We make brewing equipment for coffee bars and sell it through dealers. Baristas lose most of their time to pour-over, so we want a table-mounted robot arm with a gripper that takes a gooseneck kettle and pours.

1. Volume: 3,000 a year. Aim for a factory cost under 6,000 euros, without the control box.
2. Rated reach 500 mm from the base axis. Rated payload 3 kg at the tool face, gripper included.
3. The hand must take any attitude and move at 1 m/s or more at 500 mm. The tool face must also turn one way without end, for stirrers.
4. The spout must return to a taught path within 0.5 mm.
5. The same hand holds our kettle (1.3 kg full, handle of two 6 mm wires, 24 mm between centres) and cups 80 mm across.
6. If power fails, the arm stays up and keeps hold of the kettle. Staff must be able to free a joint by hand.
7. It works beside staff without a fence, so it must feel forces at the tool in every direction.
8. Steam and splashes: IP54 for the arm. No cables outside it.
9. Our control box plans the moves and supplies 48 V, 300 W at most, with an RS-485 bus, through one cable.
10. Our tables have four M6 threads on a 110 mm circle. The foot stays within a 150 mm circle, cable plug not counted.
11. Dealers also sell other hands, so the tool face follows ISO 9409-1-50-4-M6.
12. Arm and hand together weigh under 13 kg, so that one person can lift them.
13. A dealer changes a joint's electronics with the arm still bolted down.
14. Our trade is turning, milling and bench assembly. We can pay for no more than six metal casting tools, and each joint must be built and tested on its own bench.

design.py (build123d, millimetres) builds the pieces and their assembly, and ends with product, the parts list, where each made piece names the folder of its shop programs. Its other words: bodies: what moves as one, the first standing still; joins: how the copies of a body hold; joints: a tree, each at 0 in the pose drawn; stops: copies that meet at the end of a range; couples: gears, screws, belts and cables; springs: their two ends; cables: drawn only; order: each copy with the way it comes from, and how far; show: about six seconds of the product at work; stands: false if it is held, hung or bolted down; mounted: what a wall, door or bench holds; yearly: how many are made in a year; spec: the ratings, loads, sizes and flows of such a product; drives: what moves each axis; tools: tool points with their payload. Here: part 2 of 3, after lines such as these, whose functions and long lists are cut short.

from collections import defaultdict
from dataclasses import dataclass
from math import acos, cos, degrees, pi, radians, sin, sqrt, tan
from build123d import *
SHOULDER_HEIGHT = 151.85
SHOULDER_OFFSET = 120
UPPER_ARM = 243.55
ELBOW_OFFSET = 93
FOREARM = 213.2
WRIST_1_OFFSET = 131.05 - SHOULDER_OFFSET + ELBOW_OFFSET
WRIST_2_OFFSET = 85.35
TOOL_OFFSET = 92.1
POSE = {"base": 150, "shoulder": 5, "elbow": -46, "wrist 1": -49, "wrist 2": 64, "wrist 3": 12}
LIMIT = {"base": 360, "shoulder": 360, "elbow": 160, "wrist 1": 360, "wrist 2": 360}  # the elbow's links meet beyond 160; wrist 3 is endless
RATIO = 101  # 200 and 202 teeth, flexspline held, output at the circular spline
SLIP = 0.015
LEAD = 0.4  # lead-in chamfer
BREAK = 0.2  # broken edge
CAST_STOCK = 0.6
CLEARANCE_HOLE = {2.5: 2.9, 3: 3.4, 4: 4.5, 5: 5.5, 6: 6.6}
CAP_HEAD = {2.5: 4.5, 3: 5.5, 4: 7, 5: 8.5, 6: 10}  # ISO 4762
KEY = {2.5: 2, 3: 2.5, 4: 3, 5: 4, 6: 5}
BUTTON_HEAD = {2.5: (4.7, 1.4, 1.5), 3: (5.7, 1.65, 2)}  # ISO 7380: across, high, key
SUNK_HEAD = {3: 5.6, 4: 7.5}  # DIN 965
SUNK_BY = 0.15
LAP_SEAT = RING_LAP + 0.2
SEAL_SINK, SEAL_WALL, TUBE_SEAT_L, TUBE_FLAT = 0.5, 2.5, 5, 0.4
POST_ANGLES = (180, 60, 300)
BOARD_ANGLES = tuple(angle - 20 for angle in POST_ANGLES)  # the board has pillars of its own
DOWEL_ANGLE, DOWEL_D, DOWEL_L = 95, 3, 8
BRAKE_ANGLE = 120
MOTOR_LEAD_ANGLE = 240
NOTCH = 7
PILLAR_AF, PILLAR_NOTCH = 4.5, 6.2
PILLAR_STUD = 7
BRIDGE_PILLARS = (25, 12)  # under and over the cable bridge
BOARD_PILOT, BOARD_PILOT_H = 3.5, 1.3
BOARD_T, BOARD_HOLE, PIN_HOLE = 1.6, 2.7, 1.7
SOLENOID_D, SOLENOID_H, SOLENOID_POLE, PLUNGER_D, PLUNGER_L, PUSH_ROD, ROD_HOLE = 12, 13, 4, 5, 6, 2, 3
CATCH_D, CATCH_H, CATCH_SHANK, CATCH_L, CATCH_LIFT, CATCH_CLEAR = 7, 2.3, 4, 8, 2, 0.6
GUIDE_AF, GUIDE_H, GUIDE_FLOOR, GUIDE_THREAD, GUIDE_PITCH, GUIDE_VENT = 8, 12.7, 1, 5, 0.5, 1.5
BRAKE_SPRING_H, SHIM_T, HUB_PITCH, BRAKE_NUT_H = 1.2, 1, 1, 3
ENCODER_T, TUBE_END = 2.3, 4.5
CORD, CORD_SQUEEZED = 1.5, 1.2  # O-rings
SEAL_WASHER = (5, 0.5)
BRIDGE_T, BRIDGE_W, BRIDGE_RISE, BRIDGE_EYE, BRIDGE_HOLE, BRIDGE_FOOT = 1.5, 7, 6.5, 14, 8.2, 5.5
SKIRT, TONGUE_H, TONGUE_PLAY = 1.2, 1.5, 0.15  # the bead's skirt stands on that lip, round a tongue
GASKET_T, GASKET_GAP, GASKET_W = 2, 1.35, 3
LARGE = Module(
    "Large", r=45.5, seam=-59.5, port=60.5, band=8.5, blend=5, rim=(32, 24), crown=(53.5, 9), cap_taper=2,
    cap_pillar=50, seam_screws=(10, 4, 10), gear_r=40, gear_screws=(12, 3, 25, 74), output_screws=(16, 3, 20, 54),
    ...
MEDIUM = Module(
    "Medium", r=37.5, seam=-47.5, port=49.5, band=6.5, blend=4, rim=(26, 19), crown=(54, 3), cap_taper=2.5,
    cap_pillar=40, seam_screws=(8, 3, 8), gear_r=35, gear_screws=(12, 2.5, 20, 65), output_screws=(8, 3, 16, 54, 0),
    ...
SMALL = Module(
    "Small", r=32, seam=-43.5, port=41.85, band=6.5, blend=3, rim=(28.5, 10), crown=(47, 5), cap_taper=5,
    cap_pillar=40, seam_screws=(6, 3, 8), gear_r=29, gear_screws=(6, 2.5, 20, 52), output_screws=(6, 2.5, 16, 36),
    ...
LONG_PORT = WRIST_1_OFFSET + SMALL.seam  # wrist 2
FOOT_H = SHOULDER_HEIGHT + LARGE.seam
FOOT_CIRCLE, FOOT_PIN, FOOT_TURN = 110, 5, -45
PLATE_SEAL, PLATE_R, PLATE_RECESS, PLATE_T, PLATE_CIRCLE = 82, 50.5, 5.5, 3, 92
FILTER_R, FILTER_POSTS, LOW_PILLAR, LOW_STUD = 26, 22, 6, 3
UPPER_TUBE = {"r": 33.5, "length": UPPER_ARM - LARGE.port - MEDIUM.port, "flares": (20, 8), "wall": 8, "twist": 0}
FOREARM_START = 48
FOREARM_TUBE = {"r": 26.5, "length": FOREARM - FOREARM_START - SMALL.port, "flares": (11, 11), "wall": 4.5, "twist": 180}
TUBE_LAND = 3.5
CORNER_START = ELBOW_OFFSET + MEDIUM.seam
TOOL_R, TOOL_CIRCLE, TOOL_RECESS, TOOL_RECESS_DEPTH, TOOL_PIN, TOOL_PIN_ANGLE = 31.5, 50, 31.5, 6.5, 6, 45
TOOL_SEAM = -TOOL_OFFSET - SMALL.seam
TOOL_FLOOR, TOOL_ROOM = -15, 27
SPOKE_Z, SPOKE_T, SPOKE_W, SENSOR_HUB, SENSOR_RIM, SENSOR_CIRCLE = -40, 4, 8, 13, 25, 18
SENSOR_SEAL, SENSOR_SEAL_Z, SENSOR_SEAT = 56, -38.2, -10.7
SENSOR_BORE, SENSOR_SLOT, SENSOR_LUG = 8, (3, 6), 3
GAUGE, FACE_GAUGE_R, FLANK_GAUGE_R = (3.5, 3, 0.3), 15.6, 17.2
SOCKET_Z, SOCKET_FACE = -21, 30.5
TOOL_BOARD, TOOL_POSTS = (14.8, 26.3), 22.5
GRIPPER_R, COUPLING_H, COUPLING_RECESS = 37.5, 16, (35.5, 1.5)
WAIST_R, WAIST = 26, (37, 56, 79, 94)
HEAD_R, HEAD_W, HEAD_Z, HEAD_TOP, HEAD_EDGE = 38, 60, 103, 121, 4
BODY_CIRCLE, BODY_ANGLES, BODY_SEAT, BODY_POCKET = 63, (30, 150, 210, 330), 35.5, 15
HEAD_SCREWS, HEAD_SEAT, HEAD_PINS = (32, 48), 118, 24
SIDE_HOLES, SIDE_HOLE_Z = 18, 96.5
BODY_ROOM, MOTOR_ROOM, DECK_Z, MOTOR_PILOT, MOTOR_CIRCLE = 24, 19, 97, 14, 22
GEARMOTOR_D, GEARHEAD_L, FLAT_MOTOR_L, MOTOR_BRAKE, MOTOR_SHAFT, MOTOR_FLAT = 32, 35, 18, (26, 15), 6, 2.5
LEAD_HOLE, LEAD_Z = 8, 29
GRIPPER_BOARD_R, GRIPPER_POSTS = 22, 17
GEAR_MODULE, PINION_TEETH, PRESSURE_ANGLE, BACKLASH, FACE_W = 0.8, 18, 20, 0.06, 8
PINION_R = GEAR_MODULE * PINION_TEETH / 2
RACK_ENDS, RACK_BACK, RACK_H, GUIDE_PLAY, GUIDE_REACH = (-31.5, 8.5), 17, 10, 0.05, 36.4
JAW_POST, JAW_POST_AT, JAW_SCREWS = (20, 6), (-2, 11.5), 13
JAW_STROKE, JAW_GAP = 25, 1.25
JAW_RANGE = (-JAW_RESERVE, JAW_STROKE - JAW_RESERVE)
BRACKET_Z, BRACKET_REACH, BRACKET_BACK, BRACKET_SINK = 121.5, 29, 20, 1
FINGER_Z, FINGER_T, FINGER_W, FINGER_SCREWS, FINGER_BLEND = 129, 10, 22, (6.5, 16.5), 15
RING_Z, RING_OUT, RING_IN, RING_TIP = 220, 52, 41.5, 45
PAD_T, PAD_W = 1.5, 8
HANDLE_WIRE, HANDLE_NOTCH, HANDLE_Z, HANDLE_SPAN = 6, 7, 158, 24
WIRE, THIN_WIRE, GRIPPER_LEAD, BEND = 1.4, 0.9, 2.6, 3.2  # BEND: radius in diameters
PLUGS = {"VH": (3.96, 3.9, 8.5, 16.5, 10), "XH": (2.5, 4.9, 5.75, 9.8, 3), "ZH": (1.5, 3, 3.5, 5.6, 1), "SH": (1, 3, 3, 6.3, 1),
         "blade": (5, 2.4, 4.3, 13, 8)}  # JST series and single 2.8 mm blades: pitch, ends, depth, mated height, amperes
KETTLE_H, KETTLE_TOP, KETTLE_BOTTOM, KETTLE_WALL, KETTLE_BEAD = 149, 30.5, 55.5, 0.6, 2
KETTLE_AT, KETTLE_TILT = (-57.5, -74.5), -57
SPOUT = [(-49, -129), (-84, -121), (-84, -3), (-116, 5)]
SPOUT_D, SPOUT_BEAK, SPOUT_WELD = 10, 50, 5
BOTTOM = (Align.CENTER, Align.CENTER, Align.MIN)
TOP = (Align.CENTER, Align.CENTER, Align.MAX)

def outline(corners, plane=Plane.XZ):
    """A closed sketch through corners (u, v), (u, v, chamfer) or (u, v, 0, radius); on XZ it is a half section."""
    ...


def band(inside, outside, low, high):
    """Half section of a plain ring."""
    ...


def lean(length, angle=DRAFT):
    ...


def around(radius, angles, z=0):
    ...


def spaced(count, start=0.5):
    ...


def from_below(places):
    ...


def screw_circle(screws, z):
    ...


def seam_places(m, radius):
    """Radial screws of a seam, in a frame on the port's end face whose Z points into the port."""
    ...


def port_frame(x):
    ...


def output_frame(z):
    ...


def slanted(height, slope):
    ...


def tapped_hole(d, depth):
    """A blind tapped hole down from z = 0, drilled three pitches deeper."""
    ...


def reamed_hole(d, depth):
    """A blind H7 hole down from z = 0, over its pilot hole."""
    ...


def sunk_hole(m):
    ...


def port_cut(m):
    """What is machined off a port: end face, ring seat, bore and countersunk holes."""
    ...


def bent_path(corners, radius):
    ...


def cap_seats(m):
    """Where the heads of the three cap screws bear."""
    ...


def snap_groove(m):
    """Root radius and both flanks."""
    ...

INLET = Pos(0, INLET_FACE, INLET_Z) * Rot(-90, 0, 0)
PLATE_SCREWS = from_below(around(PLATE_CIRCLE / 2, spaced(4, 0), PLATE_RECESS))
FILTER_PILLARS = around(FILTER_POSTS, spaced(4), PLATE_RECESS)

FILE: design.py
def make_base_plate():
    with BuildPart() as plate:
        with Locations((0, 0, PLATE_RECESS)):
            Cylinder(PLATE_R - 0.5, PLATE_T, align=TOP)
        with Locations(PLATE_SCREWS):
            Hole(CLEARANCE_HOLE[3] / 2)
        with Locations(FILTER_PILLARS):
            Hole(2.5 / 2)
    return plate.part


def tube_end(m, r, flare):
    """Corners of a tube's spigot, shoulder and flare, from the shoulder at z = 0."""
    return [(m.spigot_r - SLIP, -m.spigot_l, LEAD), (m.spigot_r - SLIP, 0), (m.seat_r, 0), (m.seat_r, LAP_SEAT), (m.port_r, LAP_SEAT),
            (m.port_r, TUBE_LAND, 0, 3), (r, flare, 0, 4)]


def make_tube(near, far, r, length, flares, wall, twist):
    """An arm tube along Z, flared at each end to a spigot that enters a port."""
    low, high = -near.spigot_l, length + far.spigot_l
    bore = [(far.spigot_in, high, LEAD)]
    if r - wall < far.spigot_in:
        bore += [(far.spigot_in, length - 2), (r - wall, length - flares[1]), (r - wall, flares[0]), (near.spigot_in, 2)]
    with BuildPart() as tube:
        revolve(outline([(near.spigot_in, low, LEAD), *tube_end(near, r, flares[0]),
                         *((radius, length - z, *edge) for radius, z, *edge in reversed(tube_end(far, r, flares[1]))), *bore]))
        for m, end in ((near, output_frame(0)), (far, Pos(0, 0, length) * Rot(0, 0, twist))):
            with Locations(end), Locations(seam_places(m, m.spigot_r)):
                Cylinder(m.seam_screws[1] / 2, m.spigot_r - m.spigot_in + 1, align=TOP, mode=Mode.SUBTRACT)
    return tube.part


def make_upper_tube():
    return make_tube(LARGE, MEDIUM, **UPPER_TUBE)


def make_forearm_tube():
    return make_tube(SMALL, SMALL, **FOREARM_TUBE)


CORNER_PORTS = (MEDIUM, output_frame(CORNER_START)), (SMALL, port_frame(FOREARM_START))


def corner_bend(first, last):
    """A quarter bend from the elbow's axis (Z) to the forearm's (X), tapering from one radius to the other."""
    x, z = FOREARM_START - SMALL.band, CORNER_START - MEDIUM.band
    with BuildPart() as bend:
        for angle in range(0, 91, 15):
            a = radians(angle)
            with BuildSketch(Plane((x - x * cos(a), 0, z - z * sin(a)), x_dir=(cos(a), 0, sin(a)), z_dir=(sin(a), 0, -cos(a)))):
                Circle(last + (first - last) * cos(a) ** 6)
        loft()
    return bend.part


def make_elbow_corner():
    with BuildPart() as corner:
        add(corner_bend(MEDIUM.port_r, SMALL.port_r))
        for m, port in CORNER_PORTS:
            with Locations(port):
                Cylinder(m.seat_r + CAST_STOCK, m.band, align=BOTTOM)
        add(corner_bend(MEDIUM.spigot_r - 1, SMALL.spigot_r - 1), mode=Mode.SUBTRACT)
        for m, port in CORNER_PORTS:
            with Locations(port):
                add(port_cut(m), mode=Mode.SUBTRACT)
    return corner.part


def make_inlet():
    with BuildPart() as inlet:  # M16 panel plug for the control box's cable
        revolve(outline([(0, -13), (8, -13, 0.8), (8, 0), (10, 0), (10, 3), (8, 3), (8, 14), (6.5, 14), (6.5, 5), (0, 5)]))
        with Locations(around(3.5, spaced(5), 5)):
            Cylinder(0.75, 6, align=BOTTOM)
        with Locations((6.3, 0, 5)):
            Box(1.5, 2, 8, align=BOTTOM)
    return inlet.part


# ---------------------------------------------------------------- boards

def joint_sockets(m):
    """Series, poles and place of each socket on a joint board. In the wrists, two more poles beside the onward bus are a fused outlet."""
    plan = {"port power": ("blade", 2, 28), "port bus": ("ZH", 2, 335), "tube power": ("blade", 2, 85), "tube bus": ("ZH", 4 if m is SMALL else 2, 270),
            "motor": (m.plug, 3, 219)}
    return {use: (series, poles, around(m.socket_r, [angle])[0]) for use, (series, poles, angle) in plan.items()}


# The inlet's lead has a plug and the arm's has blades, so the supply can only enter ahead of the fuse
FILTER_SOCKETS = {"inlet power": ("VH", 2, Pos(-5, 12) * Rot(0, 0, 90)), "inlet bus": ("ZH", 2, Pos(6, 12) * Rot(0, 0, 90)),
                  "arm power": ("blade", 2, Pos(-5, -14) * Rot(0, 0, 90)), "arm bus": ("ZH", 2, Pos(6, -14) * Rot(0, 0, 90))}
TOOL_SOCKETS = {"arm": ("SH", 4, around(20.5, [270])[0]), "tool": ("ZH", 4, around(20.5, [90])[0]),
                **{f"spoke {k}": ("ZH", 6, spot) for k, spot in enumerate(around(20.5, spaced(4)), 1)}}
GRIPPER_SOCKETS = {"lead": ("ZH", 4, around(17, [270])[0]), "motor": ("XH", 3, around(17, [130])[0]), "sensor": ("ZH", 7, around(17, [180])[0])}


def make_plug(series, poles):
    """A keyed header with its plug; the poles lie along Y."""
    pitch, ends, depth, height, amperes = PLUGS[series]
    length = (poles - 1) * pitch + ends
    with BuildPart() as plug:
        Box(depth, length, 0.7 * height, align=BOTTOM)
        Box(depth - 1, length - 1, height, align=BOTTOM)
        with Locations((depth / 2 - 0.5, 0)):
            Box(1, pitch, 0.9 * height, align=BOTTOM)
    return plug.part


def make_blade(foot, foot_height):
    """A board's blade contact, of the given thickness and height, under the sleeved contact on its wire."""
    pitch, thickness, width, height, amperes = PLUGS["blade"]
    with BuildPart() as blade:
        Box(width - 0.3, foot, foot_height, align=BOTTOM)
        with BuildSketch(Plane.XY.offset(foot_height)):
            RectangleRounded(width, thickness, 0.8)
        extrude(amount=height - foot_height)
    return blade.part


def large_pins(sockets):
    """The holes for the pins of the VH headers."""
    return [spot * p for series, poles, spot in sockets.values() if series == "VH" for p in GridLocations(0, PLUGS[series][0], 1, poles).local_locations]


def make_joint_board(m):
    """Two of its three holes fit their pillars' pilots. The cap's pillars pass through notches without touching it."""
    with BuildPart() as board:
        with BuildSketch():
            Circle(m.board_r)
            Circle(m.tube[0] / 2 + 1, mode=Mode.SUBTRACT)
            with Locations(around(m.wire_r + 3.5, (0, MOTOR_LEAD_ANGLE))):
                RectangleRounded(10, NOTCH, 1.5, mode=Mode.SUBTRACT)
            with Locations(around(m.post_r + 5, POST_ANGLES)):
                SlotCenterToCenter(10, PILLAR_NOTCH, mode=Mode.SUBTRACT)
            for pillar, play in zip(around(m.post_r, BOARD_ANGLES), (0, 0, 0.2)):
                with Locations(pillar):
                    Circle((BOARD_PILOT + play) / 2, mode=Mode.SUBTRACT)
            with Locations(around(m.brake_r, [BRAKE_ANGLE])):
                Circle(ROD_HOLE / 2, mode=Mode.SUBTRACT)
            for pin in large_pins(joint_sockets(m)):
                with Locations(pin):
                    Circle(PIN_HOLE / 2, mode=Mode.SUBTRACT)
        extrude(amount=BOARD_T)
    return board.part


def round_board(outside, pillars, inside=0, pins=()):
    with BuildPart() as board:
        with BuildSketch():
            Circle(outside)
            if inside:
                Circle(inside, mode=Mode.SUBTRACT)
            with Locations([(p.position.X, p.position.Y) for p in pillars]):
                Circle(BOARD_HOLE / 2, mode=Mode.SUBTRACT)
            for pin in pins:
                with Locations(pin):
                    Circle(PIN_HOLE / 2, mode=Mode.SUBTRACT)
        extrude(amount=BOARD_T)
    return board.part


def make_filter_board():
    return round_board(FILTER_R, FILTER_PILLARS, pins=large_pins(FILTER_SOCKETS))


def make_tool_board():
    return round_board(TOOL_BOARD[1], TOOL_PILLARS, TOOL_BOARD[0])


def make_gripper_board():
    return round_board(GRIPPER_BOARD_R, GRIPPER_PILLARS)


# ---------------------------------------------------------------- tool end

TOOL_BOLTS = around(TOOL_CIRCLE / 2, spaced(4, 0))
TOOL_DOWEL = around(TOOL_CIRCLE / 2, [TOOL_PIN_ANGLE])[0]
SENSOR_TOP = TOOL_FLOOR + 1.5
SENSOR_GROOVE = ((SENSOR_SEAL + CORD - CORD_SQUEEZED) / 2, SENSOR_SEAL_Z - 1, SENSOR_SEAL_Z + 1)
SENSOR_SCREWS = around(SENSOR_CIRCLE / 2, spaced(4), SENSOR_TOP)
SENSOR_DOWEL = around(SENSOR_CIRCLE / 2, [90], SENSOR_TOP)
TOOL_PILLARS = around(TOOL_POSTS, (0, 180), SPOKE_Z + SPOKE_T)
# Near the root of each spoke: one bridge on its face (Fz, Mx, My) and one on its flank (Fx, Fy, Mz)
GAUGES = [spoke * spot for spoke in around(0, spaced(4), SPOKE_Z)
          for spot in (Pos(FACE_GAUGE_R, 0, SPOKE_T), Pos(FLANK_GAUGE_R, SPOKE_W / 2, SPOKE_T / 2) * Rot(-90, 0, 0))]
TOOL_SOCKET = Pos(0, SOCKET_FACE, SOCKET_Z) * Rot(-90, 0, 0)


def sensor_windows():
    with BuildSketch(Plane.XY.offset(SPOKE_Z)) as windows:
        Circle(SENSOR_RIM)
        Circle(SENSOR_HUB + 1, mode=Mode.SUBTRACT)
        with PolarLocations(0, 2, 45, 180):
            Rectangle(2 * TOOL_R, SPOKE_W, mode=Mode.SUBTRACT)
        with PolarLocations(SENSOR_RIM, 2):
            SlotCenterToCenter(2 * (SENSOR_RIM - TOOL_POSTS), 2 * SENSOR_LUG, mode=Mode.SUBTRACT)
        offset(amount=-2.6, kind=Kind.ARC)
        offset(amount=2.6, kind=Kind.ARC)
    return windows.sketch


def sensor_section():
    m, collar, top, bore = SMALL, TOOL_SEAM + SMALL.band, SPOKE_Z + SPOKE_T, SENSOR_BORE / 2
    return outline([(bore, SPOKE_Z), (m.spigot_r, SPOKE_Z), (m.spigot_r, TOOL_SEAM, LEAD), (m.seat_r, TOOL_SEAM), (m.seat_r, collar), (TOOL_R - 2.5, collar),
                    (TOOL_R - 2.5, top, LEAD), (SENSOR_HUB - SLIP, top, 0, 0.8), (SENSOR_HUB - SLIP, SENSOR_TOP, LEAD), (bore, SENSOR_TOP)])


def make_sensor_body():
    """The force and torque sensor: a port ring with two lugs for the board, four gauged spokes and a hub."""
    m, (root, low, high) = SMALL, SENSOR_GROOVE
    with BuildPart() as sensor:
        revolve(sensor_section())
        revolve(band(root, TOOL_R, low, high), mode=Mode.SUBTRACT)
        extrude(sensor_windows(), SPOKE_T, mode=Mode.SUBTRACT)
        with Locations(SENSOR_SCREWS):
            add(tapped_hole(4, 10.5), mode=Mode.SUBTRACT)
        with Locations(SENSOR_DOWEL):
            add(reamed_hole(DOWEL_D, DOWEL_L / 2), mode=Mode.SUBTRACT)
        with Locations(TOOL_PILLARS):
            Hole(2.5 / 2, SPOKE_T)
        with Locations((0, -SENSOR_HUB, SENSOR_TOP)):  # way out for the slip ring's lead
            Box(SENSOR_SLOT[0], 2 * SENSOR_HUB, SENSOR_SLOT[1], align=TOP, mode=Mode.SUBTRACT)
        with Locations((0, 0, TOOL_SEAM)), Locations(seam_places(m, m.seat_r)):
            add(sunk_hole(m), mode=Mode.SUBTRACT)
    return sensor.part


def make_tool_flange():
    skirt, step = TOOL_SEAM + SMALL.band + 0.3, SPOKE_Z + SPOKE_T + 0.5
    sealed = SENSOR_GROOVE[0] + CORD_SQUEEZED
    with BuildPart() as flange:
        revolve(outline([(0, SENSOR_TOP), (SENSOR_HUB, SENSOR_TOP), (SENSOR_HUB, TOOL_FLOOR, LEAD), (TOOL_ROOM, TOOL_FLOOR), (TOOL_ROOM, step),
                         (sealed, step), (sealed, skirt, 0.8), (TOOL_R, skirt, BREAK), (TOOL_R, 0, 0.5), (TOOL_RECESS / 2, 0, LEAD),
                         (TOOL_RECESS / 2, -TOOL_RECESS_DEPTH), (0, -TOOL_RECESS_DEPTH)]))
        with Locations(TOOL_BOLTS):
            add(tapped_hole(6, 9.2), mode=Mode.SUBTRACT)
        with Locations(TOOL_DOWEL):
            add(reamed_hole(TOOL_PIN, 6.5), mode=Mode.SUBTRACT)
        with Locations((0, 0, -TOOL_RECESS_DEPTH - SENSOR_TOP)), Locations(SENSOR_SCREWS):
            CounterBoreHole(CLEARANCE_HOLE[4] / 2, 7.5 / 2, -TOOL_RECESS_DEPTH - SENSOR_SEAT)
        with Locations(from_below(SENSOR_DOWEL)):
            add(reamed_hole(DOWEL_D + 0.02, DOWEL_L / 2 + 0.3), mode=Mode.SUBTRACT)
        with Locations(TOOL_SOCKET):
            Cylinder(11 / 2, 5, align=BOTTOM, mode=Mode.SUBTRACT)
            Cylinder(8 / 2, 6, align=TOP, mode=Mode.SUBTRACT)  # M8 x 1
    return flange.part


def make_strain_gauge():
    with BuildPart() as gauge:
        Box(*GAUGE, align=BOTTOM)
    return gauge.part


def make_tool_socket():
    with BuildPart() as socket:  # M8, eight poles, IEC 61076-2-104
        revolve(outline([(0, -4), (4, -4, LEAD), (4, 0), (5, 0), (5, 2), (4, 2), (4, 8, LEAD), (0, 8)]))
    return socket.part


def make_tool_plug():
    with BuildPart() as plug:
        revolve(outline([(4, 2.5), (5.5, 2.5), (5.5, 9), (4.5, 9), (4.5, 17, 0, 2), (0, 17), (0, 8), (4, 8)]))
        with BuildSketch(Plane.XZ):
            with Locations((0, 12.5)):
                Circle(3)
        extrude(amount=14)
    return plug.part


# ---------------------------------------------------------------- gripper

BODY_FOOT = COUPLING_H - COUPLING_RECESS[1]
BODY_BOLTS = around(BODY_CIRCLE / 2, BODY_ANGLES, BODY_FOOT)
COUPLING_SEAT, COUPLING_PIN_DEPTH = 8.3, 5.2  # the M6 heads lie sunk under the body's face
GRIPPER_PILLARS = around(GRIPPER_POSTS, (45, 225), BODY_FOOT)
MOTOR_SCREWS = around(MOTOR_CIRCLE / 2, (0, 180), DECK_Z + 2.5)
HEAD_BOLTS = [Pos(0, 0, HEAD_Z) * p for p in GridLocations(*HEAD_SCREWS, 2, 2)]
HEAD_DOWELS = around(HEAD_PINS, (90, 270), HEAD_Z)
SIDE_THREADS = [Rot(0, 0, a) * Pos(x, HEAD_W / 2, SIDE_HOLE_Z) * Rot(-90, 0, 0) for a in (0, 180) for x in (-SIDE_HOLES / 2, SIDE_HOLES / 2)]
LEAD_ENTRY = Pos(0, GRIPPER_R - 1, LEAD_Z) * Rot(-90, 0, 0)
POST_SCREWS = [Pos(JAW_POST_AT[0] + x, JAW_POST_AT[1], BRACKET_Z + BRACKET_SINK) for x in (-JAW_SCREWS / 2, JAW_SCREWS / 2)]
ROOT_SCREWS = from_below([Pos(x, 0, FINGER_Z) for x in FINGER_SCREWS])


def make_coupling():
    pilot = TOOL_RECESS / 2 - SLIP
    with BuildPart() as coupling:
        revolve(outline([(10, -2), (pilot, -2, LEAD), (pilot, 0), (GRIPPER_R, 0, 0.8), (GRIPPER_R, COUPLING_H, 0.3),
                         (COUPLING_RECESS[0], COUPLING_H, LEAD), (COUPLING_RECESS[0], BODY_FOOT), (10, BODY_FOOT, LEAD)]))
        with Locations((0, 0, BODY_FOOT)), Locations(TOOL_BOLTS):
            CounterBoreHole(CLEARANCE_HOLE[6] / 2, 11 / 2, BODY_FOOT - COUPLING_SEAT)
        with Locations(from_below([TOOL_DOWEL])):
            add(reamed_hole(TOOL_PIN + 0.02, COUPLING_PIN_DEPTH), mode=Mode.SUBTRACT)
        with Locations(BODY_BOLTS):
            Hole(5 / 2)
        with Locations(GRIPPER_PILLARS):
            add(tapped_hole(2.5, 4.5), mode=Mode.SUBTRACT)
    return coupling.part


def gripper_body_section():
    spigot = COUPLING_RECESS[0] - SLIP
    return outline([(BODY_ROOM, BODY_FOOT, LEAD), (spigot, BODY_FOOT, LEAD), (spigot, COUPLING_H + 0.1), (GRIPPER_R, COUPLING_H + 0.1, 0.3),
                    (GRIPPER_R, WAIST[0], 0, 12), (WAIST_R, WAIST[1], 0, 22), (WAIST_R, WAIST[2], 0, 14), (HEAD_R, WAIST[3], 0, 12), (HEAD_R, HEAD_Z, 0.3),
                    (MOTOR_PILOT / 2, HEAD_Z), (MOTOR_PILOT / 2, DECK_Z), (MOTOR_ROOM, DECK_Z), (MOTOR_ROOM, 52), (BODY_ROOM, 42)])


def body_pocket():
    """The scallop round one of the four bolt heads, on a plane that faces +X."""
    with BuildSketch(Plane.YZ.offset(WAIST_R + 0.5)) as pocket:
        with Locations((0, BODY_SEAT + 15)):
            RectangleRounded(BODY_POCKET, 30, 3.2)
    return pocket.sketch

def make_gripper_body():
    with BuildPart() as body:
        revolve(gripper_body_section())
        with Locations(around(HEAD_W / 2 + 10, (90, 270), WAIST[1] + 10)):
            Box(20, 2 * HEAD_R, HEAD_Z, align=BOTTOM, mode=Mode.SUBTRACT)
        for angle in BODY_ANGLES:
            extrude(Rot(0, 0, angle) * body_pocket(), 15, mode=Mode.SUBTRACT)
        with Locations(BODY_BOLTS):
            Cylinder(CLEARANCE_HOLE[5] / 2, BODY_SEAT - BODY_FOOT, align=BOTTOM, mode=Mode.SUBTRACT)
        with Locations(MOTOR_SCREWS):
            Hole(CLEARANCE_HOLE[3] / 2, 5)
            Cylinder(6 / 2, 5, align=BOTTOM, mode=Mode.SUBTRACT)
        with Locations(HEAD_BOLTS):
            add(tapped_hole(3, 7.5), mode=Mode.SUBTRACT)
        with Locations(HEAD_DOWELS):
            add(reamed_hole(DOWEL_D, DOWEL_L / 2), mode=Mode.SUBTRACT)
        with Locations(SIDE_THREADS):
            add(tapped_hole(3, 5), mode=Mode.SUBTRACT)
        with Locations(LEAD_ENTRY):
            Cylinder(11 / 2, 5, align=BOTTOM, mode=Mode.SUBTRACT)
            Cylinder(LEAD_HOLE / 2, 15, align=TOP, mode=Mode.SUBTRACT)  # M8 x 1
    return body.part


def jaw_guides():
    """The two rack channels and the pinion's room under the head."""
    near, far = PINION_R - GEAR_MODULE - 0.3, RACK_BACK + GUIDE_PLAY
    with BuildSketch(Plane.XY.offset(HEAD_Z)) as guides:
        with GridLocations(0, near + far, 1, 2):
            Rectangle(2 * HEAD_R, far - near)
        Circle(GUIDE_REACH, mode=Mode.INTERSECT)
        fillet(guides.vertices(), 2.7)
        Circle(PINION_R + 2)
    return guides.sketch


def jaw_slots():
    """The slots whose ends stop the jaws' posts."""
    with BuildSketch(Plane.XY.offset(HEAD_Z)) as slots:
        with PolarLocations(0, 2), Locations((JAW_POST_AT[0] + sum(JAW_RANGE) / 2, JAW_POST_AT[1])):
            SlotOverall(JAW_POST[0] + JAW_STROKE + 2 * GUIDE_PLAY, JAW_POST[1] + 2 * GUIDE_PLAY)
    return slots.sketch


def head_outline():
    with BuildSketch(Plane.XY.offset(HEAD_Z)) as shape:
        Circle(HEAD_R)
        Rectangle(3 * HEAD_R, HEAD_W, mode=Mode.INTERSECT)
        fillet([v for v in shape.vertices() if abs(v.Y) > 1], 6)
    return shape.sketch


def make_gripper_head():
    with BuildPart() as head:
        extrude(head_outline(), HEAD_TOP - HEAD_Z)
        fillet(head.edges().group_by(Axis.Z)[-1], HEAD_EDGE)
        extrude(jaw_guides(), RACK_H + 2 * GUIDE_PLAY, mode=Mode.SUBTRACT)
        chamfer(head.faces().sort_by(Axis.Z)[0].inner_wires()[0].edges(), LEAD)
        extrude(jaw_slots(), HEAD_TOP - HEAD_Z, mode=Mode.SUBTRACT)
        with Locations((0, 0, HEAD_TOP - HEAD_Z)), Locations(HEAD_BOLTS):
            CounterBoreHole(CLEARANCE_HOLE[3] / 2, 6.5 / 2, HEAD_TOP - HEAD_SEAT)
        with Locations(from_below(HEAD_DOWELS)):
            add(reamed_hole(DOWEL_D + 0.02, DOWEL_L / 2 + 0.5), mode=Mode.SUBTRACT)
    return head.part


def jaw_post(play=0):
    with BuildSketch() as post:
        with Locations(JAW_POST_AT):
            SlotOverall(JAW_POST[0] + 2 * play, JAW_POST[1] + 2 * play)
    return post.sketch


def rack_gaps():
    return [(k + 0.5) * pi * GEAR_MODULE for k in range(-12, 3)]


def rack_outline():
    """The bar's back reaches past the slot, so that a plain land runs under the head's roof."""
    (tail, nose), tip = RACK_ENDS, PINION_R - GEAR_MODULE
    return outline([(tail, tip), (nose, tip), (nose, RACK_BACK, 0, 2), (tail, RACK_BACK, 0, 2)], Plane.XY.offset(HEAD_Z + GUIDE_PLAY))


def make_jaw_rack():
    low, tip, root = HEAD_Z + GUIDE_PLAY, PINION_R - GEAR_MODULE, PINION_R + 1.25 * GEAR_MODULE
    half = pi * GEAR_MODULE / 4 + BACKLASH / 2
    wide, narrow = half + lean(GEAR_MODULE, PRESSURE_ANGLE), half - lean(1.25 * GEAR_MODULE, PRESSURE_ANGLE)
    with BuildPart() as rack:
        extrude(rack_outline(), RACK_H, dir=(0, 0, 1))
        chamfer([e for side in rack.faces().filter_by(Axis.Z) for e in side.edges()], 0.3)
        extrude(Pos(0, 0, low + RACK_H) * jaw_post(), BRACKET_Z + BRACKET_SINK - low - RACK_H)
        chamfer(rack.edges().group_by(Axis.Z)[-1], 0.3)
        gap = outline([(-wide, tip), (wide, tip), (narrow, root), (-narrow, root)], Plane.XY)
        for x in rack_gaps():
            extrude(Pos(x, 0, low) * gap, RACK_H, dir=(0, 0, 1), mode=Mode.SUBTRACT)
        with Locations(POST_SCREWS):
            add(tapped_hole(3, 7), mode=Mode.SUBTRACT)
    return rack.part


def make_pinion():
    base, root, tip = PINION_R * cos(radians(PRESSURE_ANGLE)), PINION_R - 1.25 * GEAR_MODULE, PINION_R + GEAR_MODULE

    def flank(r, side):
        roll, at_pitch = acos(min(base / r, 1)), radians(PRESSURE_ANGLE)
        angle = (pi * GEAR_MODULE / 2 - BACKLASH) / (2 * PINION_R) + tan(at_pitch) - at_pitch - tan(roll) + roll
        return r * cos(angle), side * r * sin(angle)

    with BuildPart() as pinion:
        with BuildSketch(mode=Mode.PRIVATE) as tooth:
            with BuildLine():
                for side in (-1, 1):
                    Spline([flank(base + (tip - base) * k / 4, side) for k in range(5)])
                Line(flank(tip, -1), flank(tip, 1))
                Polyline(flank(base, -1), flank(root - 0.5, -1), flank(root - 0.5, 1), flank(base, 1))
            make_face()
        with BuildSketch():
            Circle(root)
            with PolarLocations(0, PINION_TEETH):
                add(tooth.sketch)
        extrude(amount=FACE_W)
        extrude(d_shaft(0), FACE_W, mode=Mode.SUBTRACT)
        Cone(MOTOR_SHAFT / 2 + 0.3, 0, MOTOR_SHAFT / 2 + 0.3, align=BOTTOM, mode=Mode.SUBTRACT)
    return pinion.part


def d_shaft(play):
    with BuildSketch() as shaft:
        Circle(MOTOR_SHAFT / 2 - play)
        with Locations((MOTOR_FLAT - play + 1, 0)):
            Rectangle(2, MOTOR_SHAFT, mode=Mode.SUBTRACT)
    return shaft.sketch


def make_gearmotor():
    """Gearhead, flat motor and brake, one behind the other. The motor's Hall sensors count the jaws' travel in steps of 0.02 mm."""
    pilot, bore, case, brake = MOTOR_PILOT / 2 - SLIP, 4.02, GEARMOTOR_D / 2, MOTOR_BRAKE[0] / 2
    back = -GEARHEAD_L - FLAT_MOTOR_L
    with BuildPart() as motor:
        revolve(outline([(0, -GEARHEAD_L), (case, -GEARHEAD_L, LEAD), (case, 0, LEAD), (pilot, 0), (pilot, 3, LEAD), (bore, 3), (bore, -10), (0, -10)]))
        revolve(outline([(0, back - MOTOR_BRAKE[1]), (brake, back - MOTOR_BRAKE[1], 1), (brake, back), (case, back, LEAD),
                         (case, -GEARHEAD_L, LEAD), (0, -GEARHEAD_L)]))
        with PolarLocations(MOTOR_CIRCLE / 2, 2):
            Hole(3 / 2, 7)
    return motor.part


def make_gearmotor_shaft():
    shoulder = HEAD_Z + 1.8 - DECK_Z
    with BuildPart() as shaft:
        revolve(band(0, 4, -9.95, shoulder))
        extrude(Pos(0, 0, shoulder) * d_shaft(0.01), FACE_W - 0.5)
        chamfer(shaft.edges().group_by(Axis.Z)[-1], LEAD)
    return shaft.part


def bracket_outline():
    left, right = JAW_POST_AT[0] - JAW_POST[0] / 2 - 2, BRACKET_REACH
    side, back = FINGER_T / 2, BRACKET_BACK
    return outline([(JAW_GAP, -side, 0.5), (right, -side), (right, back, 0, 3), (left, back, 0, 3), (left, side + 1, 0, 3),
                    (JAW_GAP, side + 1, 0, 3)], Plane.XY.offset(BRACKET_Z))


def make_finger_bracket():
    """The tab's root lies between the two counterbores. 140 N at the ring pulls 890 N on the far screw, and stresses the root to 180 MPa."""
    with BuildPart() as bracket:
        extrude(bracket_outline(), FINGER_Z - BRACKET_Z, dir=(0, 0, 1))
        extrude(Pos(0, 0, BRACKET_Z) * jaw_post(GUIDE_PLAY), BRACKET_SINK, mode=Mode.SUBTRACT)
        with Locations((0, 0, FINGER_Z - BRACKET_Z - BRACKET_SINK)), Locations(POST_SCREWS):
            CounterBoreHole(CLEARANCE_HOLE[3] / 2, 6 / 2, 3)
        with Locations((0, 0, BRACKET_Z - FINGER_Z)), Locations(ROOT_SCREWS):
            CounterBoreHole(CLEARANCE_HOLE[4] / 2, 7.5 / 2, 4)
    return bracket.part


def finger_outline():
    reach = 1.5 * RING_OUT
    with BuildSketch(Plane.XZ) as finger:
        with Locations((0, RING_Z)):
            Circle(RING_OUT)
        with Locations((0, FINGER_Z)):
            Rectangle(FINGER_W, RING_Z - FINGER_Z, align=Align.MIN)
        with Locations((0, RING_Z)):
            Circle(RING_IN, mode=Mode.SUBTRACT)
        Polygon((JAW_GAP, FINGER_Z), (reach, FINGER_Z), (reach, RING_Z + lean(reach, RING_TIP)), (JAW_GAP, RING_Z + lean(JAW_GAP, RING_TIP)),
                align=None, mode=Mode.INTERSECT)
        fillet(finger.vertices().sort_by_distance((FINGER_W, RING_Z - sqrt(RING_OUT ** 2 - FINGER_W ** 2)))[0], FINGER_BLEND)
        fillet(finger.vertices().sort_by(Axis.Y)[-2:], 1.5)
        with Locations(((HANDLE_WIRE - HANDLE_NOTCH) / 2, HANDLE_Z)), GridLocations(0, HANDLE_SPAN, 1, 2):
            Circle(HANDLE_NOTCH / 2, mode=Mode.SUBTRACT)
    return finger.sketch


def make_finger():
    with BuildPart() as finger:
        extrude(finger_outline(), FINGER_T / 2, both=True)
        chamfer([e for side in finger.faces().filter_by(Axis.Y) for e in side.edges()], 0.5)
        with Locations(ROOT_SCREWS):
            add(tapped_hole(4, 11), mode=Mode.SUBTRACT)
    return finger.part


def make_finger_pad():
    """The rubber lining, about the ring's centre."""
    with BuildPart() as pad:
        revolve(band(RING_IN - PAD_T, RING_IN, -PAD_W / 2, PAD_W / 2), revolution_arc=90 + RING_TIP - 6)
    return pad.part


def make_lead_gland():
    with BuildPart() as gland:
        revolve(outline([(1.5, -6), (4, -6, LEAD), (4, 0), (5, 0), (5, 5, 0, 2), (1.5, 5)]))
    return gland.part


KETTLE = Pos(*KETTLE_AT, HANDLE_Z) * Rot(0, 0, KETTLE_TILT) * Rot(0, 90, 0)


def make_kettle():
    def wall(z):
        return KETTLE_TOP - z * (KETTLE_BOTTOM - KETTLE_TOP) / KETTLE_H

    def gripped(y):
        point = (KETTLE.inverse() * Pos(0, y, HANDLE_Z)).position
        return point.Y, point.Z

    def beside_wall(z):
        return sqrt((wall(z) + HANDLE_WIRE / 2 - 0.3) ** 2 - (HANDLE_SPAN / 2) ** 2), z

    side = [beside_wall(-42), (wall(16) + 2.7, 16), gripped(-51), gripped(13), (80, -64)]
    handle = bent_path([(-HANDLE_SPAN / 2, *p) for p in side] + [(HANDLE_SPAN / 2, *p) for p in side[::-1]], 10)
    spout = bent_path([(0, *p) for p in SPOUT], 16)
    t = KETTLE_WALL
    with BuildPart() as kettle:
        revolve(outline([(0, -KETTLE_H), (KETTLE_BOTTOM, -KETTLE_H, 0, 6), (KETTLE_TOP, 0), (0, 0)]))
        Torus(KETTLE_TOP + 1.6, KETTLE_BEAD)
        for path, d in ((handle, HANDLE_WIRE), (spout, SPOUT_D)):
            with BuildSketch(Plane(path @ 0, z_dir=path % 0)):
                Circle(d / 2)
            sweep(path=path)
        with Locations(Plane(spout @ 0, z_dir=spout % 0).location):  # the weld round the spout's root
            Cone(SPOUT_D / 2 + SPOUT_WELD, SPOUT_D / 2 - t / 2, SPOUT_WELD, align=BOTTOM)
        revolve(outline([(0, t - KETTLE_H), (KETTLE_BOTTOM - t, t - KETTLE_H, 0, 5.4), (wall(3) - t, 3), (0, 3)]), mode=Mode.SUBTRACT)
        with BuildSketch(Plane(spout @ 0, z_dir=spout % 0)):
            Circle(SPOUT_D / 2 - t)
        sweep(path=spout, mode=Mode.SUBTRACT)
        with Locations(Plane(spout @ 1, x_dir=(1, 0, 0), z_dir=spout % 1).location * Pos(0, -SPOUT_D / 2 + 2 * t) * Rot(-SPOUT_BEAK, 0, 0)):
            Box(2 * SPOUT_D, 4 * SPOUT_D, SPOUT_D, align=BOTTOM, mode=Mode.SUBTRACT)
        with Locations([p * Rot(0, 80, 0) for p in around(wall(-36) - 1.1, (72, 108), -36)]):
            Cylinder(4, 1.4)
    return kettle.part


# ---------------------------------------------------------------- fasteners

def make_screw(d, length, head):
    """A screw whose head, given as corners of its half section, bears on z = 0 or, if sunk, is flush with it."""
    top = head[-1][1]
    with BuildPart() as screw:
        revolve(outline([(0, -length), (d / 2, -length, 0.12 * d), *head, (0, top)]))
        with BuildSketch(Plane.XY.offset(top)):
            RegularPolygon((KEY[d] if top == d else KEY[d] - 0.5) / 2, 6, major_radius=False)
        extrude(amount=-0.4 * d, mode=Mode.SUBTRACT)
    return screw.part


def make_cap_screw(d, length):
    return make_screw(d, length, [(d / 2, 0), (CAP_HEAD[d] / 2, 0), (CAP_HEAD[d] / 2, d, 0.08 * d)])


def make_button_screw(d, length):
    across, high, key = BUTTON_HEAD[d]
    return make_screw(d, length, [(d / 2, 0), (across / 2, 0), (across / 2, high, 0, 0.8 * high)])


def make_seam_screw(d, length):
    r = SUNK_HEAD[d] / 2
    return make_screw(d, length, [(d / 2, d / 2 - r), (r, 0)])


def make_sealing_washer():
    with BuildPart() as washer:
        revolve(band(2.5 / 2, SEAL_WASHER[0] / 2, 0, SEAL_WASHER[1]))
    return washer.part


def make_o_ring(bore):
    with BuildPart() as ring:
        Torus((bore + CORD) / 2, CORD / 2)
    return ring.part


def make_pillar(length, stud=PILLAR_STUD):
    with BuildPart() as pillar:
        with BuildSketch():
            RegularPolygon(PILLAR_AF / 2, 6, major_radius=False, rotation=30)
        extrude(amount=length)
        Cylinder(2.5 / 2, stud, align=TOP)
        with Locations((0, 0, length)):
            Hole(2.5 / 2, min(7, length - 1))
    return pillar.part


def make_dowel(d, length):
    with BuildPart() as dowel:
        revolve(outline([(0, 0), (d / 2, 0, 0.1 * d), (d / 2, length, 0.1 * d), (0, length)]))
    return dowel.part


def make_nut(d, across, height):
    with BuildPart() as nut:
        with BuildSketch():
            RegularPolygon(across / 2, 6, major_radius=False)
            Circle(d / 2, mode=Mode.SUBTRACT)
        extrude(amount=height)
    return nut.part


# ---------------------------------------------------------------- where each piece goes

ONTO_PORT = Plane((0, 0, 0), x_dir=(0, 0, 1), z_dir=(1, 0, 0)).location
FOOT = Rot(0, 0, FOOT_TURN)
BASE = Pos(0, 0, SHOULDER_HEIGHT) * Rot(0, 0, POSE["base"])
SHOULDER = BASE * Pos(SHOULDER_OFFSET, 0, 0) * ONTO_PORT * Rot(0, 0, POSE["shoulder"])
ELBOW = SHOULDER * Pos(UPPER_ARM, 0, 0) * Rot(0, 0, 180)
CORNER = SHOULDER * Pos(UPPER_ARM, 0, -ELBOW_OFFSET) * Rot(0, 0, POSE["elbow"])
WRIST_1 = CORNER * Pos(FOREARM, 0, 0) * Rot(0, 180, 0)
WRIST_2 = WRIST_1 * Pos(0, 0, -WRIST_1_OFFSET) * Rot(0, 0, 180 + POSE["wrist 1"]) * ONTO_PORT
WRIST_3 = WRIST_2 * Pos(0, 0, -WRIST_2_OFFSET) * Rot(0, 0, POSE["wrist 2"]) * ONTO_PORT
TOOL = WRIST_3 * output_frame(-TOOL_OFFSET) * Rot(0, 0, POSE["wrist 3"])
TOOL_BOARD_AT = TOOL * Pos(0, 0, SPOKE_Z + SPOKE_T + LOW_PILLAR)
FILTER_BOARD_AT = FOOT * Pos(0, 0, PLATE_RECESS + LOW_PILLAR)
GRIPPER_BOARD_AT = TOOL * Pos(0, 0, BODY_FOOT + LOW_PILLAR)

# Size, housing's place, body of the housing, the port on its output, body of the output, sense of the output in the housing
AXES = {
    "base": (LARGE, BASE, "shoulder link", FOOT * output_frame(FOOT_H), "foot", -1),
    "shoulder": (LARGE, SHOULDER, "upper arm", BASE * port_frame(LARGE.port), "shoulder link", -1),
    "elbow": (MEDIUM, ELBOW, "upper arm", CORNER * output_frame(CORNER_START), "forearm", 1),
    "wrist 1": (SMALL, WRIST_1, "forearm", WRIST_2 * port_frame(LONG_PORT), "wrist link 1", 1),
    "wrist 2": (SMALL, WRIST_2, "wrist link 1", WRIST_3 * port_frame(SMALL.port), "wrist link 2", 1),
    "wrist 3": (SMALL, WRIST_3, "wrist link 2", TOOL * Pos(0, 0, TOOL_SEAM), "tool", 1),
}

places, bodies = defaultdict(list), defaultdict(list, foot=[])
joins, joints, couples, drives, stops, springs, cables = [], [], [], [], [], [], []
UP, DOWN = (0, 0, 1), (0, 0, -1)


def point(frame, *xyz):
    return list((frame * Pos(*xyz)).position)


def way(frame, direction=UP):
    return list((frame * Pos(*direction)).position - frame.position)


def fit(piece, body, frame, spots=0):
    """Places copies of a piece in a frame, at one height or at several spots, and gives their names."""
    names = []
    for spot in spots if isinstance(spots, list) else [Pos(0, 0, spots)]:
        places[piece].append(frame * spot)
        names.append(f"{piece}-{len(places[piece])}")
    bodies[body] += names
    return names


def put(names, frame, side=UP, travel=130):
    return {"put": names, "from": way(frame, side), "travel": travel}


def group(name, steps, frame, side=UP, travel=130):
    return [{"group": name, "steps": steps}, put([f"@{name}"], frame, side, travel)]


def join(how, *pairs):
    joins.extend([a, second[0], how] for first, second in pairs for a in first)


def raised(spots, height):
    return [p * Pos(0, 0, height) for p in spots]


def fit_board(name, piece, body, frame, sockets, solenoid=()):
    board, plugs = fit(piece, body, frame), []
    for series, poles, spot in sockets.values():
        half = PLUGS[series][0] / 2
        for plug, y in (("Plus blade", -half), ("Minus blade", half)) if series == "blade" else [(f"Plug {series}{poles}", 0)]:
            plugs += fit(plug, body, frame * spot * Pos(0, y), BOARD_T)
    join("solder", ([*plugs, *solenoid[:1]], board))
    return group(name, [{"put": board}, *(put(parts, frame) for parts in (plugs, solenoid) if parts)], frame)


def fit_low_board(piece, body, frame, holes, sockets):
    spots = [Pos(p.position.X, p.position.Y) for p in holes]
    return [put(fit("Low pillar", body, frame, raised(spots, -LOW_PILLAR)), frame), *fit_board(piece.lower(), piece, body, frame, sockets),
            put(fit("Board screw", body, frame, raised(spots, BOARD_T)), frame)]


def fit_brake(axis):
    """The solenoid on the board holds the catch down under the star; without power the spring lifts it between the arms."""
    m, frame, fixed = AXES[axis][:3]
    at, name, floor = frame * around(m.brake_r, [BRAKE_ANGLE])[0], f"{axis} catch", m.z_deck + GUIDE_FLOOR
    coil, plunger = fit("Solenoid", fixed, at, m.z_top), fit("Solenoid plunger", name, at, m.z_top)
    guide, spring, catch = fit("Catch guide", fixed, at, m.z_deck), fit("Catch spring", fixed, at, floor), fit("Brake catch", name, at, m.z_catch)
    joints.append({"name": name, "type": "slide", "on": fixed, "moves": name, "at": point(at, 0, 0, m.z_top), "axis": way(at), "range": [0, CATCH_LIFT]})
    stops.extend({"joint": name, "at": end, "between": plunger + coil} for end in (0, CATCH_LIFT))
    springs.append({"copy": spring[0], "from": [fixed, point(at, 0, 0, floor)], "to": [name, point(at, 0, 0, m.z_catch)]})
    # 48 V for 0.1 s gives 860 ampere-turns and 1.7 N across the open gap, against the spring's 0.45 N; a fifth of that current holds it against 0.8 N
    drives.append({"joint": name, "by": coil + plunger, "rated": 1.5, "peak": 1.7, "speed": 100})
    return [put(guide, at), put(spring, at), put(catch, at)], coil + plunger


def fit_module(axis, housing_piece):
    """One joint, built up in its housing from both ends."""
    m, at, fixed, port, turning, sense = AXES[axis]
    n, out, fast = m.name, port * Rot(180, 0, 0) * Pos(0, 0, -m.seam), f"{axis} rotor"
    front_z, rear_z = m.z_shelf - m.bearing[3], m.z_locating
    eye, sockets = m.z_eye, joint_sockets(m)

    housing, stator = fit(housing_piece, fixed, at), fit(f"{n} stator", fixed, at)
    front, rear = fit(f"{n} front flange", fixed, at), fit(f"{n} rear flange", fixed, at)
    seal, output_seal = fit(f"{n} shaft seal", fixed, at, m.z_seal), fit(f"{n} output seal", turning, out * output_frame(m.z_spline - SEAL_SINK))
    outers = [fit(f"{n} motor bearing outer", fixed, at, z) for z in (front_z, rear_z)]
    inners = [fit(f"{n} motor bearing inner", fast, at, z) for z in (front_z, rear_z)]
    shaft, rotor, cam = fit(f"{n} motor shaft", fast, at), fit(f"{n} rotor", fast, at), fit(f"{n} wave generator", fast, at)
    hub, star = fit(f"{n} brake hub", fast, at), fit(f"{n} brake star", f"{axis} star", at, m.z_star)
    friction, motor_ring = fit(f"{n} brake spring", fast, at, m.z_shim + SHIM_T), fit(f"{n} motor encoder", fast, at, m.z_motor_ring)
    shim, nuts = fit(f"{n} brake shim", fast, at, m.z_shim), [fit(f"{n} brake nut", fast, at, m.z_shim - k * BRAKE_NUT_H) for k in (1, 2)]
    hat, spline = fit(f"{n} flexspline", fixed, at), fit(f"{n} circular spline", turning, out)
    flange, tube = fit(f"{n} output flange", turning, out), fit(f"{n} wire tube", turning, at)
    steady = fit(f"{n} tube bearing inner", turning, at, m.z_steady) + fit(f"{n} tube bearing outer", fast, at, m.z_steady)
    output_ring = fit(f"{n} output encoder", turning, at, m.z_output_ring)
    motor_shim, output_shim = fit(f"{n} motor encoder shim", fast, at, m.z_ring_seat), fit(f"{n} output encoder shim", turning, at, m.z_hub_top)
    bridge = fit(f"{n} cable bridge", fixed, at, m.z_bridge)
    pillars = fit("Board pillar", fixed, at, around(m.post_r, BOARD_ANGLES, m.z_deck))
    dowel = fit("Flange dowel", fixed, at, around(m.post_r, [DOWEL_ANGLE], m.z_deck - DOWEL_L))
    if axis in LIMIT:
        in_eye = [put(fit("Wire grommet", fixed, at, eye), at)]
    else:
        slip_rotor, sleeve = fit("Slip ring rotor", turning, out, eye), fit("Slip ring sleeve", turning, out, eye - 23.5)
        in_eye = [put(fit("Slip ring stator", fixed, at, eye) + slip_rotor, at, DOWN), put(fit("Slip ring nut", fixed, at, eye + BRIDGE_T), at),
                  put(sleeve, at, DOWN)]
        join("press", (slip_rotor + tube, sleeve))
        del sockets["tube power"]  # the slip ring hangs on the fused outlet

    join("glue", (stator, housing), (rotor + hub, shaft), (motor_ring, hub), (tube, flange))  # retaining compound
    join("press", (inners[0] + inners[1] + cam, shaft), (seal, front), (output_seal, flange), (pillars, rear), (dowel, housing))
    on, moves = (fixed, turning) if sense > 0 else (turning, fixed)
    travel = {"range": [-LIMIT[axis] - POSE[axis], LIMIT[axis] - POSE[axis]]} if axis in LIMIT else {}
    joints.append({"name": axis, "type": "hinge", "on": on, "moves": moves, "at": point(at, 0, 0, 0), "axis": way(at), **travel})
    joints.append({"name": fast, "type": "hinge", "on": fixed, "moves": fast, "at": point(at, 0, 0, m.z_iron), "axis": way(at)})
    joints.append({"name": f"{axis} star", "type": "hinge", "on": fast, "moves": f"{axis} star", "at": point(at, 0, 0, m.z_star), "axis": way(at),
                   "holds_by": friction + star})
    couples.append({"follows": fast, "drive": axis, "ratio": sense * RATIO, "between": cam + (spline if sense > 0 else hat), "unit": True})
    drives.append({"joint": axis, "by": stator + rotor, "rated": m.torque[0], "peak": m.torque[1], "speed": m.speed, "brake": True})
    catch_steps, solenoid = fit_brake(axis)

    return [
        {"put": housing},
        put(stator, at, DOWN),
        put(dowel, at),
        *group(f"{axis} rear flange", [{"put": rear}, put(pillars, at), put(inners[1] + outers[1], at, DOWN),
                                       {"put": fit(f"{n} snap ring", fixed, at, snap_groove(m)[1]), "in_place": "opened"}, catch_steps[0]], at),
        put(fit(f"Cap pillar {BRIDGE_PILLARS[0]}", fixed, at, around(m.post_r, POST_ANGLES[:1], m.z_deck))
            + fit(f"Cap pillar {m.cap_pillar}", fixed, at, around(m.post_r, POST_ANGLES[1:], m.z_deck)), at),
        *group(f"{axis} shaft", [{"put": shaft}, put(rotor, at, DOWN), put(inners[0] + outers[0], at, DOWN)], at, DOWN),
        *group(f"{axis} front flange", [{"put": front}, put(seal, at), put(fit(f"{n} preload spring", fixed, at, m.z_preload), at)], at, DOWN),
        put(hat, at, DOWN),
        put(fit(f"{n} output bearing outer", fixed, at) + fit(f"{n} output bearing inner", turning, out), at, DOWN),
        put(fit("Screw M{1}x{2}".format(*m.gear_screws), fixed, at, screw_circle(m.gear_screws, m.z_outer_ring)), at, DOWN),
        put(cam, at, DOWN),
        put(spline, at, DOWN),
        *group(f"{axis} output", [{"put": flange}, put(output_seal, at), put(tube, at)], at, DOWN),
        put(fit("Screw M{1}x{2}".format(*m.output_screws), turning, out, screw_circle(m.output_screws, m.z_output_screws)), at, DOWN),
        *catch_steps[1:],
        *group(f"{axis} brake", [{"put": hub}, put(star, at, DOWN), put(friction, at, DOWN), put(shim, at, DOWN),
                                 *(put(nut, at, DOWN) for nut in nuts), put(motor_shim, at), put(motor_ring, at)], at),
        put(steady, at),  # before the tube's bond has cured
        *fit_board(f"{axis} board", f"{n} joint board", fixed, at * Pos(0, 0, m.z_board), sockets, solenoid),
        put(fit("Board screw", fixed, at, around(m.post_r, BOARD_ANGLES, m.z_top)), at),
        put(output_shim, at),
        put(output_ring, at),
        put(fit(f"{n} encoder nut", turning, at, m.z_output_ring + ENCODER_T), at),
        *group(f"{axis} bridge", [{"put": bridge}, *in_eye], at),
        put(fit(f"Cap pillar {BRIDGE_PILLARS[1]}", fixed, at, around(m.post_r, POST_ANGLES[:1], m.z_bridge + BRIDGE_T)), at),
    ]


def fit_seam(m, body, port):
    """Radial screws through a port into the spigot in it."""
    spots = seam_places(m, m.seat_r - SUNK_BY)
    screws = fit(f"Seam screw M{m.seam_screws[1]}", body, port, spots)
    return [*(put([screw], port * spot, travel=15) for screw, spot in zip(screws, spots)),
            {"put": fit(f"{m.name} slide ring", body, port), "in_place": "opened"},
            {"put": fit(f"{m.name} flat ring", body, port), "in_place": "opened"}]


def fit_cap(axis):
    m, at, body = AXES[axis][:3]
    cap = fit(f"{m.name} cap", body, at)
    gasket = fit(f"{m.name} cap gasket", body, at * Pos(0, 0, TONGUE_H) * slanted(*m.rim).location, (GASKET_GAP - GASKET_T) / 2)
    join("glue", (gasket, cap))
    return [*group(f"{axis} cap", [{"put": cap}, put(gasket, at, DOWN)], at, travel=50),
            put(fit("Sealing washer", body, at, cap_seats(m)), at, travel=15),  # each comes on its screw
            put(fit("Cap screw", body, at, raised(cap_seats(m), SEAL_WASHER[1])), at, travel=15)]


def fit_foot():
    plate = [{"put": fit("Base plate", "foot", FOOT)}, *fit_low_board("Filter board", "foot", FILTER_BOARD_AT, FILTER_PILLARS, FILTER_SOCKETS)]
    return [{"put": fit("Foot", "foot", FOOT)}, put(fit("Inlet", "foot", FOOT * INLET), FOOT * INLET),
            put(fit("Plate seal", "foot", FOOT, PLATE_RECESS + CORD_SQUEEZED / 2), FOOT, DOWN), *group("base plate", plate, FOOT, DOWN),
            put(fit("Plate screw", "foot", FOOT, raised(PLATE_SCREWS, PLATE_T)), FOOT, DOWN)]


def fit_arm():
    def module(axis, housing, side):
        return group(f"{axis} joint", fit_module(axis, housing), AXES[axis][1], side, 30)

    def output_seam(axis):
        m, at, fixed, port, turning, sense = AXES[axis]
        return fit_seam(m, turning, port)

    along, back = (1, 0, 0), (-1, 0, 0)
    return [
        *module("base", "Large housing", UP), *output_seam("base"),
        *module("shoulder", "Large housing", UP), *output_seam("shoulder"),
        put(fit("Upper tube", "upper arm", SHOULDER * ONTO_PORT, LARGE.port), SHOULDER, along),
        *fit_seam(LARGE, "upper arm", SHOULDER * port_frame(LARGE.port)),
        *module("elbow", "Medium housing", back), *fit_seam(MEDIUM, "upper arm", ELBOW * port_frame(MEDIUM.port)),
        put(fit("Elbow corner", "forearm", CORNER), CORNER, DOWN), *output_seam("elbow"),
        put(fit("Forearm tube", "forearm", CORNER * ONTO_PORT, FOREARM_START), CORNER, along),
        *fit_seam(SMALL, "forearm", CORNER * port_frame(FOREARM_START)),
        *module("wrist 1", "Small housing", back), *fit_seam(SMALL, "forearm", WRIST_1 * port_frame(SMALL.port)),
        *module("wrist 2", "Long small housing", back), *output_seam("wrist 1"),
        *module("wrist 3", "Small housing", back), *output_seam("wrist 2"),
    ]

def fit_tool_end():
    """The board stands on the sensor with its sockets outward: all leads are plugged before the tool flange covers them."""
    sensor, gauges = fit("Sensor body", "tool", TOOL), fit("Strain gauge", "tool", TOOL, GAUGES)
    join("glue", (gauges, sensor))
    gauged = [{"put": sensor}, put(gauges, TOOL), put(fit("Sensor dowel", "tool", TOOL, raised(SENSOR_DOWEL, -DOWEL_L / 2)), TOOL),
              *fit_low_board("Tool board", "tool", TOOL_BOARD_AT, TOOL_PILLARS, TOOL_SOCKETS)]
    cup = [{"put": fit("Tool flange", "tool", TOOL)}, put(fit("Tool socket", "tool", TOOL * TOOL_SOCKET), TOOL * TOOL_SOCKET)]
    return [*group("sensor", gauged, TOOL), *fit_seam(SMALL, "tool", AXES["wrist 3"][3]),
            {"put": fit("Sensor seal", "tool", TOOL, SENSOR_SEAL_Z), "in_place": "opened"}, *group("tool flange", cup, TOOL),
            put(fit("Screw M4x10", "tool", TOOL, raised(SENSOR_SCREWS, SENSOR_SEAT - SENSOR_TOP)), TOOL)]


def fit_gripper():
    motor, shaft = fit("Gearmotor", "tool", TOOL, DECK_Z), fit("Gearmotor shaft", "pinion", TOOL, DECK_Z)
    body, pinion = fit("Gripper body", "tool", TOOL), fit("Pinion", "pinion", TOOL, HEAD_Z + 1.8)
    joints.append({"name": "gripper", "type": "hinge", "on": "tool", "moves": "pinion", "at": point(TOOL, 0, 0, HEAD_Z), "axis": way(TOOL, DOWN),
                   "range": [degrees(end / PINION_R) for end in JAW_RANGE]})
    # The peak gives 257 N at each rack. Guides and teeth run in food-grade grease (friction 0.15): 185 N reach the handle, 140 N the ring
    drives.append({"joint": "gripper", "by": motor + shaft, "rated": 1.5, "peak": 3.7, "speed": 600, "brake": True})
    racks, fingers = [], []
    for jaw, at in (("upper jaw", TOOL), ("lower jaw", TOOL * Rot(0, 0, 180))):
        rack, finger = fit("Jaw rack", jaw, at), fit("Finger", jaw, at)
        pad = fit("Finger pad", jaw, at * Pos(0, 0, RING_Z) * Rot(90, 0, 0) * Rot(0, 0, -87))
        join("glue", (pad, finger))
        joints.append({"name": jaw, "type": "slide", "on": "tool", "moves": jaw, "at": point(at, *JAW_POST_AT, HEAD_Z + RACK_H),
                       "axis": way(at, (1, 0, 0)), "range": list(JAW_RANGE)})
        couples.append({"follows": jaw, "drive": "gripper", "ratio": radians(PINION_R), "between": rack + pinion})
        stops.extend({"joint": jaw, "at": end, "between": rack + ["Gripper head-1"]} for end in JAW_RANGE)
        racks += rack
        steps = [{"put": finger}, put(pad, at, (-1, 0, 0.4)), put(fit("Finger bracket", jaw, at), at, DOWN),
                 put(fit("Screw M4x12", jaw, at, raised(ROOT_SCREWS, FINGER_Z - BRACKET_Z - 4)), at, DOWN)]
        fingers += [*group(f"{jaw} finger", steps, at),
                    put(fit("Screw M3x8", jaw, at, raised(POST_SCREWS, FINGER_Z - BRACKET_Z - BRACKET_SINK - 3)), at, travel=15)]
    return [
        put(fit("Tool dowel", "tool", TOOL * TOOL_DOWEL, -6.5), TOOL),
        put(fit("Coupling", "tool", TOOL), TOOL),
        put(fit("Screw M6x16", "tool", TOOL, raised(TOOL_BOLTS, COUPLING_SEAT)), TOOL),
        *fit_low_board("Gripper board", "tool", GRIPPER_BOARD_AT, GRIPPER_PILLARS, GRIPPER_SOCKETS),
        *group("gripper body", [{"put": body}, put(motor + shaft, TOOL, DOWN), put(fit("Screw M3x8", "tool", TOOL, MOTOR_SCREWS), TOOL),
                                put(fit("Lead gland", "tool", TOOL * LEAD_ENTRY), TOOL * LEAD_ENTRY)], TOOL),
        *({"put": fit("Screw M5x30", "tool", TOOL * spot, BODY_SEAT - BODY_FOOT), "path": [way(TOOL, (0, 0, 31)), way(TOOL * spot, (20, 0, 0))]}
          for spot in BODY_BOLTS),
        put(pinion, TOOL),
        put(racks, TOOL),
        put(fit("Head dowel", "tool", TOOL, raised(HEAD_DOWELS, -DOWEL_L / 2)), TOOL),
        put(fit("Gripper head", "tool", TOOL), TOOL),
        put(fit("Screw M3x20", "tool", TOOL, raised(HEAD_BOLTS, HEAD_SEAT - HEAD_Z)), TOOL),
        *fingers,
        put(fit("Tool plug", "tool", TOOL * TOOL_SOCKET), TOOL * TOOL_SOCKET, travel=15),
    ]


def fit_kettle():
    """The handle goes in between the open fingers."""
    opened = {name: way(TOOL, (side * JAW_RANGE[1], 0, 0)) for jaw, side in (("upper jaw", 1), ("lower jaw", -1)) for name in bodies[jaw]}
    return {"put": fit("Kettle", "lower jaw", TOOL * KETTLE), "path": [way(TOOL, (10, -14, 0)), way(TOOL, (0, -150, 0))], "aside": opened}


order = [*fit_foot(), *fit_arm(), *fit_tool_end(), *(step for axis in AXES for step in fit_cap(axis)), *fit_gripper(), fit_kettle()]


# ---------------------------------------------------------------- wiring

def wire(d, colour, *runs):
    """A wire through the corners of its runs (body, frame, corners), with an even bend at each."""
    corners = [(body, Vector(point(frame, *p))) for body, frame, points in runs for p in points]
    ways = [(b[1] - a[1]).normalized() for a, b in zip(corners, corners[1:])]
    through = [(*corners[0], ways[0])]
    for (body, p), u, v in zip(corners[1:], ways, ways[1:]):
        reach = BEND * d * tan(radians(u.get_angle(v)) / 2)
        through += [(body, p - u * reach, u), (body, p + v * reach, v)]
    through.append((*corners[-1], ways[-1]))
    apart = through[:1] + [b for a, b in zip(through, through[1:]) if (b[1] - a[1]).length > 0.4]
    cables.append({"d": d, "finish": f"{colour} plastic", "through": [[body, list(p), list(u)] for body, p, u in apart]})


def pole(socket, number=None):
    """Where a wire leaves its plug; without a number, the middle."""
    series, poles, spot = socket
    pitch, ends, depth, height, amperes = PLUGS[series]
    return point(spot, 0, 0 if number is None else (number - (poles - 1) / 2) * pitch, BOARD_T + height)


def over_board(m, socket, number, x, y, clear=0):
    """Up from a plug of a joint board and across to (x, y)."""
    px, py, height = pole(joint_sockets(m)[socket], number)
    top = max(m.z_board + height, clear) + BEND * WIRE
    return [(px, py, m.z_board + height), (px, py, top), (x, y, top)]


def on_circle(radius, angles, z=0):
    return [tuple(p.position) for p in around(radius, angles, z)]


# Each lead comes finished and tested. Its far end, a single blade or the two-pole bus plug, is under 6 mm across and passes the bridge's eye,
# the wire tube, the next port's window and the notches; the slit grommet goes in last. Plus is a tab on the board and minus a socket, so they can't be swapped.
# Colour, socket, pole, place across a side port
HARNESS = [("red", "power", 0, 1.6), ("black", "power", 1, 0), ("white", "bus", None, -1.6)]
